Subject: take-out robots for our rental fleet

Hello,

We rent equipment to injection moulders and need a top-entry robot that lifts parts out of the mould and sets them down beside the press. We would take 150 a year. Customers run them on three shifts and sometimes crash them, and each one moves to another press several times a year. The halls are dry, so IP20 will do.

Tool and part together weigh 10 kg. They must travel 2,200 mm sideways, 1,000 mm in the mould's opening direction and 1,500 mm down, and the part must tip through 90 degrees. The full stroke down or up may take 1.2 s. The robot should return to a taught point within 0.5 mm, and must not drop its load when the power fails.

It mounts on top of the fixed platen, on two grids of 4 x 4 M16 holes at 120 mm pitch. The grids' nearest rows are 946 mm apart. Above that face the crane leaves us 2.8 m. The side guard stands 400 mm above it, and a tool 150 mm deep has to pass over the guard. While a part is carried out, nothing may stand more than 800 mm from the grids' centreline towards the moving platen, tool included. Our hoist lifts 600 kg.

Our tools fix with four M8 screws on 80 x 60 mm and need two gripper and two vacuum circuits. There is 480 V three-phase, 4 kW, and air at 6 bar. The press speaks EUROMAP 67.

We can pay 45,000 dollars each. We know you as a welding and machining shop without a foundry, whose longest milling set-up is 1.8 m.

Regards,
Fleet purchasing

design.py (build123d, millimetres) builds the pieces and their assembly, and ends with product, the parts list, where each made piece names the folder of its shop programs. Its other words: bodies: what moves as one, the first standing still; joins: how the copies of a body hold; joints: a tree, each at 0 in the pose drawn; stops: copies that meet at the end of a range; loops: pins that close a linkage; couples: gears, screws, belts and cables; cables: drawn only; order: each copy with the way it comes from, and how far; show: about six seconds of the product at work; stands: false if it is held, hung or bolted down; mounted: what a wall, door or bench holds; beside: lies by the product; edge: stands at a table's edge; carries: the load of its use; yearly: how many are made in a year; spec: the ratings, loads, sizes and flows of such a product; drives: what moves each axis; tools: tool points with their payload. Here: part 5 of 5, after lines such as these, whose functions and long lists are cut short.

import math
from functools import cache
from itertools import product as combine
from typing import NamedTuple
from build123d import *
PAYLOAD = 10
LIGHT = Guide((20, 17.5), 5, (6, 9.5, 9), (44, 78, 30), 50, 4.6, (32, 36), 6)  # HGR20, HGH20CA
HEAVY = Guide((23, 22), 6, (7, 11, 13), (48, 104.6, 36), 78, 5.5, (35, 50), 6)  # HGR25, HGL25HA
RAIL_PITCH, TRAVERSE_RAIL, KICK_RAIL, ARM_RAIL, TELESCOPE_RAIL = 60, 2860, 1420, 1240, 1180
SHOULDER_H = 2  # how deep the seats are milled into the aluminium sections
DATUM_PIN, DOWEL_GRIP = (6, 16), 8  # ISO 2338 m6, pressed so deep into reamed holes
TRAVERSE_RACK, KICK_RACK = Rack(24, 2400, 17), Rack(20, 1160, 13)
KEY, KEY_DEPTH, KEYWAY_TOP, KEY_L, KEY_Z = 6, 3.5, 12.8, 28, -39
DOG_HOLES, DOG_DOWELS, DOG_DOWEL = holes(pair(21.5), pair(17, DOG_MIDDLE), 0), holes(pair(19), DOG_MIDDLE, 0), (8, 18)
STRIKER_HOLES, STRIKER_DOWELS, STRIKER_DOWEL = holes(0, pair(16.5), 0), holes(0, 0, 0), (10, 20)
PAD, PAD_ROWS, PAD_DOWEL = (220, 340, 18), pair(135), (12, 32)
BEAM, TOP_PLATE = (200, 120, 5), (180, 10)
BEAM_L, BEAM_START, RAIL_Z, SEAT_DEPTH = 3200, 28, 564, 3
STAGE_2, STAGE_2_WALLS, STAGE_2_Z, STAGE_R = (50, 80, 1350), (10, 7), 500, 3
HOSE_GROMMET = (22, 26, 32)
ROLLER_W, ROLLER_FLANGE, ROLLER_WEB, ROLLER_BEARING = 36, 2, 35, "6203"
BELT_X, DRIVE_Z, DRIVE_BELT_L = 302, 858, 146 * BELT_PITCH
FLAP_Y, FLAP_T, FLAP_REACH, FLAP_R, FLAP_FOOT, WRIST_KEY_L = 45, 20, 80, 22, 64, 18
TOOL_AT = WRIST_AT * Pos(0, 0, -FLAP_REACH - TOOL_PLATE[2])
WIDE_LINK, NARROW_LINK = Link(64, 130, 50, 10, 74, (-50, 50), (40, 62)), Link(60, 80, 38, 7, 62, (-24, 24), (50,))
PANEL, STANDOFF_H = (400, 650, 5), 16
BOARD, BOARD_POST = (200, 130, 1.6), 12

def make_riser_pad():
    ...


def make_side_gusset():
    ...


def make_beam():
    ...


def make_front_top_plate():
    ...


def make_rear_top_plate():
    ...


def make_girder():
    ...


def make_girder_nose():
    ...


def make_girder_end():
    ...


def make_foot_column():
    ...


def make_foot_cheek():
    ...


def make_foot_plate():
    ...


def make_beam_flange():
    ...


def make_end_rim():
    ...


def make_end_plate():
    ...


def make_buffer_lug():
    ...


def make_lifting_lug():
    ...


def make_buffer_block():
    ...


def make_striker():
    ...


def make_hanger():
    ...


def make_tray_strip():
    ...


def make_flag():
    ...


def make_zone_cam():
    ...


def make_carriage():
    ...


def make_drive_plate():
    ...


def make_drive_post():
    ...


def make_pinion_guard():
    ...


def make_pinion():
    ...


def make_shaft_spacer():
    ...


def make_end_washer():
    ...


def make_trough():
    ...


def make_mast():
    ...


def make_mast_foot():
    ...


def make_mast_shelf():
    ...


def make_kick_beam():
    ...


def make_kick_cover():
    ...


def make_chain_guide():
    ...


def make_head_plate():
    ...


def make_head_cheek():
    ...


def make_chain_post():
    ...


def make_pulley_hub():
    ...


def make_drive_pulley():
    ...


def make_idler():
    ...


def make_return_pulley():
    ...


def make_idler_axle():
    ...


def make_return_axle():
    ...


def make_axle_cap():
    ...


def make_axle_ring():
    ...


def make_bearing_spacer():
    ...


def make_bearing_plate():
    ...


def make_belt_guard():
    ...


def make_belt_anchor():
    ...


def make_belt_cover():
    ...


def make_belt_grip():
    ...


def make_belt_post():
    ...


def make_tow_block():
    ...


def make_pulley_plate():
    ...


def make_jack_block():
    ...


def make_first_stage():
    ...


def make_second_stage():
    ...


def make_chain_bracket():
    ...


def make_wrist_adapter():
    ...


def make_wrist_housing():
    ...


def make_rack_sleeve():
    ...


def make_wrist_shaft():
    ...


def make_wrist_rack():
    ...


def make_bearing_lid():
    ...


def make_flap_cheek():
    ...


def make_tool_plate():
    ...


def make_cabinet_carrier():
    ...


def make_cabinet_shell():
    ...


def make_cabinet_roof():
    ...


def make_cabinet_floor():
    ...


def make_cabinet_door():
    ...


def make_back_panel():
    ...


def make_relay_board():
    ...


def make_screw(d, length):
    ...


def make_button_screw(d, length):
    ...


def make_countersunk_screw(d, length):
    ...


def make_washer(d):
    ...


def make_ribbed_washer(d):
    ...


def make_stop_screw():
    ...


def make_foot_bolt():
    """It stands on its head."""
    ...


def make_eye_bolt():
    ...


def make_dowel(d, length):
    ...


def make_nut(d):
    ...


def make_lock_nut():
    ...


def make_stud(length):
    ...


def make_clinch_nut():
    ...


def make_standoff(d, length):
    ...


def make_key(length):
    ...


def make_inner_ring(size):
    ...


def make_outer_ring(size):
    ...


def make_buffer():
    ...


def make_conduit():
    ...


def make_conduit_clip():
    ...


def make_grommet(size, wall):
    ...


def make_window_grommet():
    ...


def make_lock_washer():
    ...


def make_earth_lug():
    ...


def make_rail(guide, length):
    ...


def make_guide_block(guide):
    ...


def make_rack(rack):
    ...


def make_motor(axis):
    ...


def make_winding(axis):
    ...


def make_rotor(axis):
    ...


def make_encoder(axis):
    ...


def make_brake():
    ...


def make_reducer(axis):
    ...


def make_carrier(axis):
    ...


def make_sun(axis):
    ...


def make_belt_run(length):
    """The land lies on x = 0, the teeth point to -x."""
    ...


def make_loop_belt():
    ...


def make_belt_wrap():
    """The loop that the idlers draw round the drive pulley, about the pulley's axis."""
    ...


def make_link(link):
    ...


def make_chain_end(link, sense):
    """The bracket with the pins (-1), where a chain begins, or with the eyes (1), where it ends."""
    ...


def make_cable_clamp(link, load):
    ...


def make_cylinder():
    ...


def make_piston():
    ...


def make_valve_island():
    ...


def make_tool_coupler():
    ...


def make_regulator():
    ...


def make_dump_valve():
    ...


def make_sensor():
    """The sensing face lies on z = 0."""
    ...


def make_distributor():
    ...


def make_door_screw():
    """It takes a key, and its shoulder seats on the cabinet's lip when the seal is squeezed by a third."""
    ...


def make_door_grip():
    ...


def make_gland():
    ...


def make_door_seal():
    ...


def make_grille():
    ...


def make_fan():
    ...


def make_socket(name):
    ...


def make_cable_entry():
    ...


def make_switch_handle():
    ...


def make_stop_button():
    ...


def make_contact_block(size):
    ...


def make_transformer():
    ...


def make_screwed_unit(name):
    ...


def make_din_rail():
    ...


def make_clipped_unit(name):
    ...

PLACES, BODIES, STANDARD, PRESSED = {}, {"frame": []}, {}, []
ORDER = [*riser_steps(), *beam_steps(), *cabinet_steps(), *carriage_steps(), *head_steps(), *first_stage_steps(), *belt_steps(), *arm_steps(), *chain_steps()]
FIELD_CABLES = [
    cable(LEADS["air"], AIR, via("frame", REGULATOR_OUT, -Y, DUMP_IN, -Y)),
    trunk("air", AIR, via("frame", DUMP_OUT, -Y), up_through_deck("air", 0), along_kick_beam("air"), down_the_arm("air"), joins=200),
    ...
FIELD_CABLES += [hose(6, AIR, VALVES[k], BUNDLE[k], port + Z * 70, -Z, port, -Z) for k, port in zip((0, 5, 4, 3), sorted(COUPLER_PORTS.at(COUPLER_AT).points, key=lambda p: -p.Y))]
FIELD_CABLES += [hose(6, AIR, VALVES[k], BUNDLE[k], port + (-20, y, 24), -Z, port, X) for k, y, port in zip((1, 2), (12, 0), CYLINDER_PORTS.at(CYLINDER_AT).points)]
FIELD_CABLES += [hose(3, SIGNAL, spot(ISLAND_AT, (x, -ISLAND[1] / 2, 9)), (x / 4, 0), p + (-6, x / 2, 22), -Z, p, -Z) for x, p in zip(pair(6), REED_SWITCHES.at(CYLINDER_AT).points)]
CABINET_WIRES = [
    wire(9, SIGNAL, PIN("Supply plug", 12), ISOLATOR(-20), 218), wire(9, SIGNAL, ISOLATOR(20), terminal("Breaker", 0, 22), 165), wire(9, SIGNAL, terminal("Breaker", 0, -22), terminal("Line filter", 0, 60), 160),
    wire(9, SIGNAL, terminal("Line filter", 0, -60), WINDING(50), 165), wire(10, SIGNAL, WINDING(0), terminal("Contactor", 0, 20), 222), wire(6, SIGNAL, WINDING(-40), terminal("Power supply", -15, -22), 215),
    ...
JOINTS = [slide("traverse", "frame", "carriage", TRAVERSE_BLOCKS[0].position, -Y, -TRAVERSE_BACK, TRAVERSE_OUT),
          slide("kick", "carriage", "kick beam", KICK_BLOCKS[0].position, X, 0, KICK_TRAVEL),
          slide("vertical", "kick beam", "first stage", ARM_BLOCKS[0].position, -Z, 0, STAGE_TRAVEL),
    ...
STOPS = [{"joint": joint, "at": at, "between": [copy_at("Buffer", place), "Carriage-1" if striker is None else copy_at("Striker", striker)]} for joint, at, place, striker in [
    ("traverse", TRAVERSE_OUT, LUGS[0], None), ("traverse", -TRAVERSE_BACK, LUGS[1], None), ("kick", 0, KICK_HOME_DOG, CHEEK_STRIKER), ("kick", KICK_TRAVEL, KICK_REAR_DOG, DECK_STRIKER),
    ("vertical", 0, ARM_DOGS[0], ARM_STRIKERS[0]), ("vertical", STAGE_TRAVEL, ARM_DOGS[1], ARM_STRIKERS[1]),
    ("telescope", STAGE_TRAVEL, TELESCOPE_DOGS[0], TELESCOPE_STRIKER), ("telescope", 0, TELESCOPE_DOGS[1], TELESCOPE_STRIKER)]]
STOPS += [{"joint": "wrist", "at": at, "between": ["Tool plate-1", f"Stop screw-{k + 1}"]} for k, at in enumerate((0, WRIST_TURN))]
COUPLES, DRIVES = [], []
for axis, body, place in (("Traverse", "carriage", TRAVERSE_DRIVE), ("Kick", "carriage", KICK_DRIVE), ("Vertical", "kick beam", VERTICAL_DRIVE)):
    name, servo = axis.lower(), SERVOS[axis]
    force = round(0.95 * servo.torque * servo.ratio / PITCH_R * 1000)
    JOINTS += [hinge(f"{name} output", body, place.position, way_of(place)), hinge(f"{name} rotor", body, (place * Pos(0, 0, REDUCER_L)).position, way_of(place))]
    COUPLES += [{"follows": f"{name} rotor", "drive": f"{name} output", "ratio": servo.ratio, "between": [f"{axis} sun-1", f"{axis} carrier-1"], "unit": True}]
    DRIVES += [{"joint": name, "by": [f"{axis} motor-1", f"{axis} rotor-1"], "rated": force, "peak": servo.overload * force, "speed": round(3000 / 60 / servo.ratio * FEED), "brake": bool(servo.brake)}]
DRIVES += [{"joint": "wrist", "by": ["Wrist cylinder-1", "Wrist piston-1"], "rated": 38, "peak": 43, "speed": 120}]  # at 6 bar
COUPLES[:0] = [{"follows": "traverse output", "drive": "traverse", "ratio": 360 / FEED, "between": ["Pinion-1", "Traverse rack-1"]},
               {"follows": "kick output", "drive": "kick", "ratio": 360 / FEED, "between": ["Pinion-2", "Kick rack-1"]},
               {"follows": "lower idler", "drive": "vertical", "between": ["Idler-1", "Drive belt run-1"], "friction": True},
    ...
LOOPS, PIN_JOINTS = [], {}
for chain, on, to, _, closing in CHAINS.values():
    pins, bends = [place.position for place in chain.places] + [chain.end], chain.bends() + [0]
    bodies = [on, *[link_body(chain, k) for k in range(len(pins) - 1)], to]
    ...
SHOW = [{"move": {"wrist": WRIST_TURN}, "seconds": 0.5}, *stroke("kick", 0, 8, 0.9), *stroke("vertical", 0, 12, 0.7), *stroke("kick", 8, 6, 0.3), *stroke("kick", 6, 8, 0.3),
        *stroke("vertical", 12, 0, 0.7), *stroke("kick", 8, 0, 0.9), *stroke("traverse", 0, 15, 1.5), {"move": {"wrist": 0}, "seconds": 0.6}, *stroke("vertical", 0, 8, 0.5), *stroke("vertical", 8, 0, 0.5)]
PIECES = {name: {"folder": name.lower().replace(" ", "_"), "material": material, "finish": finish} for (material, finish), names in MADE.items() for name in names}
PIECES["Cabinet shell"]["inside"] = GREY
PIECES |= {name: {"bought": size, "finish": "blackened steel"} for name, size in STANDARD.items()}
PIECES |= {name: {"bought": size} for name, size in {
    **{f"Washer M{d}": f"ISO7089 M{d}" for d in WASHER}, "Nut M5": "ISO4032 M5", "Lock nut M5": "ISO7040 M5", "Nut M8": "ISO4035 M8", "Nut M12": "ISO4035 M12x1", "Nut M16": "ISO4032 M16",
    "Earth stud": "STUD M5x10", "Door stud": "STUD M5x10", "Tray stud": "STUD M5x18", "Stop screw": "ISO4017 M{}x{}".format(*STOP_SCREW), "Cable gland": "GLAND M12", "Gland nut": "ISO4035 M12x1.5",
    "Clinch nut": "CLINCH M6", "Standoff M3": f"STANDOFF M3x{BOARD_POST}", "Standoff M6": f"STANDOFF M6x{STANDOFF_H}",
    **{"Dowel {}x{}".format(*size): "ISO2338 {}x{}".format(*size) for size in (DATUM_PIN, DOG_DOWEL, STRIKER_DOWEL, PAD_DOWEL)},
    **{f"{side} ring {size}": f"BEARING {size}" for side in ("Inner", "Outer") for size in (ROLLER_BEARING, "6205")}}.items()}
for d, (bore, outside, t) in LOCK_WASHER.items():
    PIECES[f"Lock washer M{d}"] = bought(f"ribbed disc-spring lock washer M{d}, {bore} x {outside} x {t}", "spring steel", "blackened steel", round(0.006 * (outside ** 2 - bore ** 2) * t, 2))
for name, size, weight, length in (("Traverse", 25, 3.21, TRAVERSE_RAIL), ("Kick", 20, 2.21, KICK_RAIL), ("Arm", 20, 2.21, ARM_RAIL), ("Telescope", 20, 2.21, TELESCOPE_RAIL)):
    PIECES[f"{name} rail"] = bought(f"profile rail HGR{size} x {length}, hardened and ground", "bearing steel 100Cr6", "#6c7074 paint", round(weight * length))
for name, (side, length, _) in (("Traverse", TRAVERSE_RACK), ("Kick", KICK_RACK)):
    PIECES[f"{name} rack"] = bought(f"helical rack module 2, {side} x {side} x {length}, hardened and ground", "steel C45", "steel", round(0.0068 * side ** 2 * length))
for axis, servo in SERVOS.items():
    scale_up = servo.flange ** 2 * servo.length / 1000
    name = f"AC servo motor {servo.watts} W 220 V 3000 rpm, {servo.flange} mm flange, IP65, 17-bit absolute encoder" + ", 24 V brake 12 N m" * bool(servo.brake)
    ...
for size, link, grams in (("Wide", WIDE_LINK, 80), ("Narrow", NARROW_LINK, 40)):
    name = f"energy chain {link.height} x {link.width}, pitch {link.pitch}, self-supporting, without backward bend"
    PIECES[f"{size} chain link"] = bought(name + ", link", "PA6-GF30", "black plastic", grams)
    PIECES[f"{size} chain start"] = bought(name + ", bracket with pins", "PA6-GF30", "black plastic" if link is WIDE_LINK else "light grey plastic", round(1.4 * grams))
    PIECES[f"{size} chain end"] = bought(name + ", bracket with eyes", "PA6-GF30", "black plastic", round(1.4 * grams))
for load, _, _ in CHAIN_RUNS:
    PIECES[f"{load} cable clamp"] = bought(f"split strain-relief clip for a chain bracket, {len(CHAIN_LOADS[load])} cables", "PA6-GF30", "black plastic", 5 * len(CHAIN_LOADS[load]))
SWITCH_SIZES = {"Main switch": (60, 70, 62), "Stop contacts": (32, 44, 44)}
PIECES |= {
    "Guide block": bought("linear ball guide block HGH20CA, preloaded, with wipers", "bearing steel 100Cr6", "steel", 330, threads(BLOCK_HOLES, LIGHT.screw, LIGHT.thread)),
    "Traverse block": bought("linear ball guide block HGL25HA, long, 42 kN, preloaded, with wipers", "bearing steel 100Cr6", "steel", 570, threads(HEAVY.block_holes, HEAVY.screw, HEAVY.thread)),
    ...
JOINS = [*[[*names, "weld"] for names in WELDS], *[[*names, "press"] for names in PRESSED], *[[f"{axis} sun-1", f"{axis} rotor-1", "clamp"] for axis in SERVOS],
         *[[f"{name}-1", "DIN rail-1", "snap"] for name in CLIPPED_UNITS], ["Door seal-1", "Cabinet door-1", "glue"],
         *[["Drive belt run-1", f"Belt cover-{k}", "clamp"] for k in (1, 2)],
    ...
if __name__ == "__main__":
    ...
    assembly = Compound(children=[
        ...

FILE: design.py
        *[place * make_side_gusset() for place in PLACES["Side gusset"]],  # Side gusset
        PLACES["Riser pad"][0] * make_riser_pad(),  # Riser pad-1
        PLACES["Foot plate"][0] * make_foot_plate(),  # Foot plate-1
        PLACES["Foot column"][0] * make_foot_column(),  # Foot column-1
        PLACES["Girder"][0] * make_girder(),  # Girder-1
        *[place * make_foot_cheek() for place in PLACES["Foot cheek"]],  # Foot cheek
        PLACES["Girder nose"][0] * make_girder_nose(),  # Girder nose-1
        PLACES["Girder end"][0] * make_girder_end(),  # Girder end-1
        PLACES["Beam"][0] * make_beam(),  # Beam-1
        PLACES["Front top plate"][0] * make_front_top_plate(),  # Front top plate-1
        PLACES["Rear top plate"][0] * make_rear_top_plate(),  # Rear top plate-1
        *[place * make_beam_flange() for place in PLACES["Beam flange"]],  # Beam flange
        *[place * make_cabinet_carrier() for place in PLACES["Cabinet carrier"]],  # Cabinet carrier
        PLACES["Lifting lug"][0] * make_lifting_lug(),  # Lifting lug-1
        *[place * make_buffer_lug() for place in PLACES["Buffer lug"]],  # Buffer lug
        *[place * make_dowel(*PAD_DOWEL) for place in PLACES["Dowel 12x32"]],  # Dowel 12x32
        *[place * make_foot_bolt() for place in PLACES["Foot bolt"]],  # Foot bolt
        *[place * make_rail(HEAVY, TRAVERSE_RAIL) for place in PLACES["Traverse rail"]],  # Traverse rail
        PLACES["Traverse rack"][0] * make_rack(TRAVERSE_RACK),  # Traverse rack-1
        *[place * make_guide_block(HEAVY) for place in PLACES["Traverse block"]],  # Traverse block
        *[place * make_flag() for place in PLACES["Flag"]],  # Flag
        *[place * make_buffer() for place in PLACES["Buffer"]],  # Buffer
        PLACES["Zone cam"][0] * make_zone_cam(),  # Zone cam-1
        *[place * make_eye_bolt() for place in PLACES["Eye bolt"]],  # Eye bolt
        *[place * make_end_rim() for place in PLACES["End rim"]],  # End rim
        *[place * make_end_plate() for place in PLACES["End plate"]],  # End plate
        *[place * make_hanger() for place in PLACES["Hanger"]],  # Hanger
        *[place * make_tray_strip() for place in PLACES["Tray strip"]],  # Tray strip
        *[place * make_stud(18) for place in PLACES["Tray stud"]],  # Tray stud
        PLACES["Conduit"][0] * make_conduit(),  # Conduit-1
        *[place * make_conduit_clip() for place in PLACES["Conduit clip"]],  # Conduit clip
        *[place * make_lock_nut() for place in PLACES["Lock nut M5"]],  # Lock nut M5
        PLACES["Filter regulator"][0] * make_regulator(),  # Filter regulator-1
        PLACES["Dump valve"][0] * make_dump_valve(),  # Dump valve-1
        *[place * make_lock_washer() for place in PLACES["Lock washer"]],  # Lock washer
        *[place * make_earth_lug() for place in PLACES["Earth lug"]],  # Earth lug
        PLACES["Cabinet roof"][0] * make_cabinet_roof(),  # Cabinet roof-1
        *[place * make_stud(10) for place in PLACES["Door stud"]],  # Door stud
        PLACES["Cabinet shell"][0] * make_cabinet_shell(),  # Cabinet shell-1
        PLACES["Cabinet floor"][0] * make_cabinet_floor(),  # Cabinet floor-1
        *[place * make_clinch_nut() for place in PLACES["Clinch nut"]],  # Clinch nut
        *[place * make_standoff(6, STANDOFF_H) for place in PLACES["Standoff M6"]],  # Standoff M6
        PLACES["Supply plug"][0] * make_socket("Supply plug"),  # Supply plug-1
        PLACES["Pendant socket"][0] * make_socket("Pendant socket"),  # Pendant socket-1
        PLACES["Press socket"][0] * make_socket("Press socket"),  # Press socket-1
        *[place * make_grille() for place in PLACES["Grille"]],  # Grille
        PLACES["Cable entry"][0] * make_cable_entry(),  # Cable entry-1
        PLACES["Cable gland"][0] * make_gland(),  # Cable gland-1
        PLACES["Gland nut"][0] * make_nut(12),  # Gland nut-1
        PLACES["Transformer"][0] * make_transformer(),  # Transformer-1
        *[place * make_nut(5) for place in PLACES["Nut M5"]],  # Nut M5
        *[place * make_washer(6) for place in PLACES["Washer M6"]],  # Washer M6
        PLACES["Back panel"][0] * make_back_panel(),  # Back panel-1
        *[place * make_standoff(3, BOARD_POST) for place in PLACES["Standoff M3"]],  # Standoff M3
        PLACES["Relay board"][0] * make_relay_board(),  # Relay board-1
        PLACES["DIN rail"][0] * make_din_rail(),  # DIN rail-1
        PLACES["Arm amplifier"][0] * make_screwed_unit("Arm amplifier"),  # Arm amplifier-1
        *[place * make_screwed_unit("Amplifier") for place in PLACES["Amplifier"]],  # Amplifier
        PLACES["Braking resistor"][0] * make_screwed_unit("Braking resistor"),  # Braking resistor-1
        PLACES["Line filter"][0] * make_screwed_unit("Line filter"),  # Line filter-1
        PLACES["Controller"][0] * make_screwed_unit("Controller"),  # Controller-1
        PLACES["Terminal block"][0] * make_clipped_unit("Terminal block"),  # Terminal block-1
        PLACES["Safety relay"][0] * make_clipped_unit("Safety relay"),  # Safety relay-1
        PLACES["Interlock relay"][0] * make_clipped_unit("Interlock relay"),  # Interlock relay-1
        PLACES["Power supply"][0] * make_clipped_unit("Power supply"),  # Power supply-1
        PLACES["Contactor"][0] * make_clipped_unit("Contactor"),  # Contactor-1
        PLACES["Breaker"][0] * make_clipped_unit("Breaker"),  # Breaker-1
        PLACES["Switch handle"][0] * make_switch_handle(),  # Switch handle-1
        PLACES["Main switch"][0] * make_contact_block(SWITCH_SIZES["Main switch"]),  # Main switch-1
        PLACES["Stop button"][0] * make_stop_button(),  # Stop button-1
        PLACES["Stop contacts"][0] * make_contact_block(SWITCH_SIZES["Stop contacts"]),  # Stop contacts-1
        PLACES["Cabinet door"][0] * make_cabinet_door(),  # Cabinet door-1
        PLACES["Earth stud"][0] * make_stud(10),  # Earth stud-1
        PLACES["Door seal"][0] * make_door_seal(),  # Door seal-1
        *[place * make_door_grip() for place in PLACES["Door grip"]],  # Door grip
        *[place * make_fan() for place in PLACES["Fan"]],  # Fan
        *[place * make_door_screw() for place in PLACES["Door screw"]],  # Door screw
        PLACES["Carriage"][0] * make_carriage(),  # Carriage-1
        *[place * make_dowel(*DATUM_PIN) for place in PLACES["Dowel 6x16"]],  # Dowel 6x16
        *[place * make_drive_post() for place in PLACES["Drive post"]],  # Drive post
        *[place * make_dowel(*DOG_DOWEL) for place in PLACES["Dowel 8x18"]],  # Dowel 8x18
        *[place * make_buffer_block() for place in PLACES["Buffer block"]],  # Buffer block
        *[place * make_dowel(*STRIKER_DOWEL) for place in PLACES["Dowel 10x20"]],  # Dowel 10x20
        *[place * make_striker() for place in PLACES["Striker"]],  # Striker
        *[place * make_sensor() for place in PLACES["Sensor"]],  # Sensor
        *[place * make_nut(12) for place in PLACES["Nut M12"]],  # Nut M12
        *[place * make_sensor() for place in PLACES["Safety sensor"]],  # Safety sensor
        *[place * make_distributor() for place in PLACES["Distributor"]],  # Distributor
        PLACES["Trough"][0] * make_trough(),  # Trough-1
        PLACES["Wide chain end"][0] * make_chain_end(WIDE_LINK, 1),  # Wide chain end-1
        PLACES["Kick beam"][0] * make_kick_beam(),  # Kick beam-1
        *[place * make_rail(LIGHT, KICK_RAIL) for place in PLACES["Kick rail"]],  # Kick rail
        PLACES["Kick rack"][0] * make_rack(KICK_RACK),  # Kick rack-1
        PLACES["Kick cover"][0] * make_kick_cover(),  # Kick cover-1
        *[place * make_chain_guide() for place in PLACES["Chain guide"]],  # Chain guide
        *[place * make_window_grommet() for place in PLACES["Window grommet"]],  # Window grommet
        *[place * make_guide_block(LIGHT) for place in PLACES["Guide block"]],  # Guide block
        PLACES["Mast foot"][0] * make_mast_foot(),  # Mast foot-1
        PLACES["Mast"][0] * make_mast(),  # Mast-1
        PLACES["Mast shelf"][0] * make_mast_shelf(),  # Mast shelf-1
        PLACES["Traverse reducer"][0] * make_reducer("Traverse"),  # Traverse reducer-1
        PLACES["Traverse carrier"][0] * make_carrier("Traverse"),  # Traverse carrier-1
        PLACES["Traverse sun"][0] * make_sun("Traverse"),  # Traverse sun-1
        *[place * make_drive_plate() for place in PLACES["Drive plate"]],  # Drive plate
        *[place * make_pinion() for place in PLACES["Pinion"]],  # Pinion
        *[place * make_shaft_spacer() for place in PLACES["Shaft spacer"]],  # Shaft spacer
        *[place * make_key(KEY_L) for place in PLACES["Key 28"]],  # Key 28
        *[place * make_end_washer() for place in PLACES["End washer"]],  # End washer
        PLACES["Traverse motor"][0] * make_motor("Traverse"),  # Traverse motor-1
        PLACES["Traverse winding"][0] * make_winding("Traverse"),  # Traverse winding-1
        PLACES["Traverse encoder"][0] * make_encoder("Traverse"),  # Traverse encoder-1
        PLACES["Traverse rotor"][0] * make_rotor("Traverse"),  # Traverse rotor-1
        *[place * make_washer(8) for place in PLACES["Washer M8"]],  # Washer M8
        PLACES["Kick reducer"][0] * make_reducer("Kick"),  # Kick reducer-1
        PLACES["Kick carrier"][0] * make_carrier("Kick"),  # Kick carrier-1
        PLACES["Kick sun"][0] * make_sun("Kick"),  # Kick sun-1
        PLACES["Kick motor"][0] * make_motor("Kick"),  # Kick motor-1
        PLACES["Kick winding"][0] * make_winding("Kick"),  # Kick winding-1
        PLACES["Kick encoder"][0] * make_encoder("Kick"),  # Kick encoder-1
        PLACES["Kick rotor"][0] * make_rotor("Kick"),  # Kick rotor-1
        PLACES["Pinion guard"][0] * make_pinion_guard(),  # Pinion guard-1
        PLACES["Pulley hub"][0] * make_pulley_hub(),  # Pulley hub-1
        PLACES["Drive pulley"][0] * make_drive_pulley(),  # Drive pulley-1
        PLACES["Inner ring 6907"][0] * make_inner_ring("6907"),  # Inner ring 6907-1
        PLACES["Outer ring 6907"][0] * make_outer_ring("6907"),  # Outer ring 6907-1
        PLACES["Head plate"][0] * make_head_plate(),  # Head plate-1
        PLACES["Head cheek"][0] * make_head_cheek(),  # Head cheek-1
        *[place * make_idler_axle() for place in PLACES["Idler axle"]],  # Idler axle
        *[place * make_washer(16) for place in PLACES["Washer M16"]],  # Washer M16
        *[place * make_nut(16) for place in PLACES["Nut M16"]],  # Nut M16
        PLACES["Vertical reducer"][0] * make_reducer("Vertical"),  # Vertical reducer-1
        PLACES["Vertical carrier"][0] * make_carrier("Vertical"),  # Vertical carrier-1
        PLACES["Vertical sun"][0] * make_sun("Vertical"),  # Vertical sun-1
        PLACES["Vertical motor"][0] * make_motor("Vertical"),  # Vertical motor-1
        PLACES["Vertical winding"][0] * make_winding("Vertical"),  # Vertical winding-1
        PLACES["Vertical encoder"][0] * make_encoder("Vertical"),  # Vertical encoder-1
        PLACES["Vertical brake"][0] * make_brake(),  # Vertical brake-1
        PLACES["Vertical rotor"][0] * make_rotor("Vertical"),  # Vertical rotor-1
        PLACES["First stage"][0] * make_first_stage(),  # First stage-1
        *[place * make_rail(LIGHT, ARM_RAIL) for place in PLACES["Arm rail"]],  # Arm rail
        *[place * make_belt_anchor() for place in PLACES["Belt anchor"]],  # Belt anchor
        *[place * make_pulley_plate() for place in PLACES["Pulley plate"]],  # Pulley plate
        *[place * make_jack_block() for place in PLACES["Jack block"]],  # Jack block
        *[place * make_return_axle() for place in PLACES["Return axle"]],  # Return axle
        *[place * make_return_pulley() for place in PLACES["Return pulley"]],  # Return pulley
        *[place * make_inner_ring(ROLLER_BEARING) for place in PLACES["Inner ring 6203"]],  # Inner ring 6203
        *[place * make_outer_ring(ROLLER_BEARING) for place in PLACES["Outer ring 6203"]],  # Outer ring 6203
        *[place * make_bearing_spacer() for place in PLACES["Bearing spacer"]],  # Bearing spacer
        *[place * make_axle_cap() for place in PLACES["Axle cap"]],  # Axle cap
        PLACES["Chain post"][0] * make_chain_post(),  # Chain post-1
        *[place * make_idler() for place in PLACES["Idler"]],  # Idler
        *[place * make_axle_ring() for place in PLACES["Axle ring"]],  # Axle ring
        PLACES["Drive belt run"][0] * make_belt_run(DRIVE_BELT_L),  # Drive belt run-1
        PLACES["Drive belt wrap"][0] * make_belt_wrap(),  # Drive belt wrap-1
        *[place * make_belt_cover() for place in PLACES["Belt cover"]],  # Belt cover
        PLACES["Bearing plate"][0] * make_bearing_plate(),  # Bearing plate-1
        PLACES["Belt guard"][0] * make_belt_guard(),  # Belt guard-1
        PLACES["Belt post"][0] * make_belt_post(),  # Belt post-1
        PLACES["Loop belt"][0] * make_loop_belt(),  # Loop belt-1
        *[place * make_belt_grip() for place in PLACES["Belt grip"]],  # Belt grip
        PLACES["Second stage"][0] * make_second_stage(),  # Second stage-1
        PLACES["Telescope rail"][0] * make_rail(LIGHT, TELESCOPE_RAIL),  # Telescope rail-1
        PLACES["Valve island"][0] * make_valve_island(),  # Valve island-1
        PLACES["Inlet grommet"][0] * make_grommet(HOSE_GROMMET, STAGE_2_WALLS[1]),  # Inlet grommet-1
        PLACES["Outlet grommet"][0] * make_grommet(HOSE_GROMMET, STAGE_2_WALLS[0] - SHOULDER_H),  # Outlet grommet-1
        PLACES["Tow block"][0] * make_tow_block(),  # Tow block-1
        PLACES["Chain bracket"][0] * make_chain_bracket(),  # Chain bracket-1
        PLACES["Wrist cylinder"][0] * make_cylinder(),  # Wrist cylinder-1
        PLACES["Wrist piston"][0] * make_piston(),  # Wrist piston-1
        PLACES["Wrist rack"][0] * make_wrist_rack(),  # Wrist rack-1
        PLACES["Wrist housing"][0] * make_wrist_housing(),  # Wrist housing-1
        PLACES["Rack sleeve"][0] * make_rack_sleeve(),  # Rack sleeve-1
        PLACES["Wrist adapter"][0] * make_wrist_adapter(),  # Wrist adapter-1
        PLACES["Wrist shaft"][0] * make_wrist_shaft(),  # Wrist shaft-1
        *[place * make_stop_screw() for place in PLACES["Stop screw"]],  # Stop screw
        *[place * make_nut(8) for place in PLACES["Nut M8"]],  # Nut M8
        *[place * make_inner_ring("6205") for place in PLACES["Inner ring 6205"]],  # Inner ring 6205
        *[place * make_outer_ring("6205") for place in PLACES["Outer ring 6205"]],  # Outer ring 6205
        *[place * make_bearing_lid() for place in PLACES["Bearing lid"]],  # Bearing lid
        *[place * make_key(WRIST_KEY_L) for place in PLACES["Key 18"]],  # Key 18
        *[place * make_flap_cheek() for place in PLACES["Flap cheek"]],  # Flap cheek
        PLACES["Tool plate"][0] * make_tool_plate(),  # Tool plate-1
        PLACES["Tool coupler"][0] * make_tool_coupler(),  # Tool coupler-1
        *[place * make_cable_clamp(WIDE_LINK, "Main") for place in PLACES["Main cable clamp"]],  # Main cable clamp
        *[place * make_cable_clamp(NARROW_LINK, "Kick") for place in PLACES["Kick cable clamp"]],  # Kick cable clamp
        *[place * make_cable_clamp(NARROW_LINK, "Arm") for place in PLACES["Arm cable clamp"]],  # Arm cable clamp
        PLACES["Wide chain start"][0] * make_chain_end(WIDE_LINK, -1),  # Wide chain start-1
        *[place * make_chain_end(NARROW_LINK, -1) for place in PLACES["Narrow chain start"]],  # Narrow chain start
        *[place * make_chain_end(NARROW_LINK, 1) for place in PLACES["Narrow chain end"]],  # Narrow chain end
        *[place * make_link(WIDE_LINK) for place in PLACES["Wide chain link"]],  # Wide chain link
        *[place * make_link(NARROW_LINK) for place in PLACES["Narrow chain link"]],  # Narrow chain link
        *[place * make_ribbed_washer(4) for place in PLACES["Lock washer M4"]],  # Lock washer M4
        *[place * make_ribbed_washer(5) for place in PLACES["Lock washer M5"]],  # Lock washer M5
        *[place * make_ribbed_washer(6) for place in PLACES["Lock washer M6"]],  # Lock washer M6
        *[place * make_button_screw(4, 8) for place in PLACES["Button screw M4x8"]],  # Button screw M4x8
        *[place * make_button_screw(5, 8) for place in PLACES["Button screw M5x8"]],  # Button screw M5x8
        *[place * make_button_screw(5, 10) for place in PLACES["Button screw M5x10"]],  # Button screw M5x10
        *[place * make_button_screw(5, 12) for place in PLACES["Button screw M5x12"]],  # Button screw M5x12
        *[place * make_button_screw(5, 14) for place in PLACES["Button screw M5x14"]],  # Button screw M5x14
        PLACES["Button screw M5x16"][0] * make_button_screw(5, 16),  # Button screw M5x16-1
        *[place * make_button_screw(6, 16) for place in PLACES["Button screw M6x16"]],  # Button screw M6x16
        *[place * make_button_screw(6, 20) for place in PLACES["Button screw M6x20"]],  # Button screw M6x20
        *[place * make_countersunk_screw(4, 12) for place in PLACES["Countersunk screw M4x12"]],  # Countersunk screw M4x12
        *[place * make_countersunk_screw(6, 16) for place in PLACES["Countersunk screw M6x16"]],  # Countersunk screw M6x16
        *[place * make_screw(3, 8) for place in PLACES["Screw M3x8"]],  # Screw M3x8
        *[place * make_screw(4, 30) for place in PLACES["Screw M4x30"]],  # Screw M4x30
        *[place * make_screw(4, 35) for place in PLACES["Screw M4x35"]],  # Screw M4x35
        *[place * make_screw(4, 45) for place in PLACES["Screw M4x45"]],  # Screw M4x45
        *[place * make_screw(5, 12) for place in PLACES["Screw M5x12"]],  # Screw M5x12
        *[place * make_screw(5, 14) for place in PLACES["Screw M5x14"]],  # Screw M5x14
        *[place * make_screw(5, 16) for place in PLACES["Screw M5x16"]],  # Screw M5x16
        *[place * make_screw(5, 20) for place in PLACES["Screw M5x20"]],  # Screw M5x20
        *[place * make_screw(5, 25) for place in PLACES["Screw M5x25"]],  # Screw M5x25
        *[place * make_screw(5, 40) for place in PLACES["Screw M5x40"]],  # Screw M5x40
        *[place * make_screw(5, 60) for place in PLACES["Screw M5x60"]],  # Screw M5x60
        *[place * make_screw(6, 12) for place in PLACES["Screw M6x12"]],  # Screw M6x12
        *[place * make_screw(6, 16) for place in PLACES["Screw M6x16"]],  # Screw M6x16
        *[place * make_screw(6, 18) for place in PLACES["Screw M6x18"]],  # Screw M6x18
        *[place * make_screw(6, 20) for place in PLACES["Screw M6x20"]],  # Screw M6x20
        *[place * make_screw(6, 25) for place in PLACES["Screw M6x25"]],  # Screw M6x25
        *[place * make_screw(6, 30) for place in PLACES["Screw M6x30"]],  # Screw M6x30
        *[place * make_screw(8, 20) for place in PLACES["Screw M8x20"]],  # Screw M8x20
        *[place * make_screw(8, 25) for place in PLACES["Screw M8x25"]],  # Screw M8x25
        *[place * make_screw(8, 30) for place in PLACES["Screw M8x30"]],  # Screw M8x30
        *[place * make_screw(8, 120) for place in PLACES["Screw M8x120"]],  # Screw M8x120
        *[place * make_screw(10, 35) for place in PLACES["Screw M10x35"]],  # Screw M10x35
    ])

product = {
    "name": "Max CW-15 take-out robot",
    "yearly": 150,
    "pieces": PIECES,
    "bodies": BODIES,
    "joins": JOINS,
    "joints": JOINTS,

    "stops": STOPS,
    "loops": LOOPS,
    "couples": COUPLES,
    "drives": DRIVES,  # the vertical drive's force and speed are the first stage's; the tool has half the force and twice the speed
    "tools": [{"on": "Tool plate-1", "at": list(TOOL_AT.position), "payload_kg": PAYLOAD}],
    # 480 V 3-phase, 4.8 A: supply plug, main switch, 6 A breaker, line filter, transformer, whose thermal cut-out reports to the controller.
    # Earth: a screw of its own in the floor, with lugs for plug, back panel, transformer, door and beam. Each motor is earthed by the fourth core of its lead.
    # 220 V 3-phase, 10.5 A: transformer, contactor, three amplifiers; one pair goes to the power supply. Two 4 mm2 links join the amplifiers' DC buses, so all brake into the one resistor.
    # 24 V 10 A: power supply, fused terminals, then controller 0.7 A, safety and interlock relays 0.3 A, brake 0.8 A, relay board 0.3 A, dump valve 0.2 A, two fans 0.5 A, and 1 A down the bus cable.
    # Traverse motor (5.5 A, 17 A peak) and kick motor (4.2 A, 13 A peak): an 18 A amplifier each, orange 4 x 1.5 mm2; encoders: same amplifier, black 7 mm.
    # Vertical motor (11 A, held to 22 A peak for the sake of its belts): the 36 A amplifier, orange 4 x 2.5 mm2 with a pair for the brake; encoder: black 7 mm.
    # Brake: a delayed safety contact feeds J6; relay K8 switches it to J3, where a Zener diode lets the coil drop in 30 ms.
    # Fieldbus with its 24 V, controller to deck node to head node to valve island. Deck node: traverse and kick limit switches. Head node: the arm's two limit switches.
    # Valve island: wrist reed switches, vacuum switches and valves. The pressure switch has its own lead.
    # Stop, category 1: stop button, pendant's stop, and the press's stop and gates go with two channels each to the safety relay. Its instant contacts tell the controller to brake all axes,
    # drop the dump valve, and pass the robot's stop to the press on two channels. 0.5 s later the delayed ones drop the brake's feed, both torque-off channels of all three amplifiers,
    # and the contactor, whose mirror contact is read back. Without power each amplifier shorts its motor, which brakes it.
    # Press, EUROMAP 67: "mould area free" is the interlock relay's two contacts, made only while the arm-up switch sees the arm or the zone switch is off its cam; both have leads of their own.
    # The other seven signals to the press are K1 to K7 at J5; nine from it come in at J4.
    # Air, 6 bar: filter regulator, dump valve, 10 mm hose through all three chains, valve island, 6 mm hoses to the wrist cylinder and the four tool ports. Check valves hold the wrist without air.
    "cables": [*FIELD_CABLES, *CABINET_WIRES],
    "order": ORDER,
    "show": SHOW,
    "stands": False,
    "mounted": ["Foot plate-1", "Riser base-1"],  # at work the foot is bolted to the riser's pad, and only the riser to the press
    "beside": [name for name in BODIES["frame"] if name.startswith("Foot bolt")],
    "edge": [1, 0, BEAM[0] / 2 + 20],
    "carries": [{"on": ["Tool plate-1"], "newtons": 10 * PAYLOAD}],
    "spec": {"grams": 570000,
             "volts": 480, "watts": 4000, "ip": 20,
             "size": [None, BEAM_L + 2 * BEAM_START, None],
             "mates": [["Tool plate-1", "M8"]]},
}
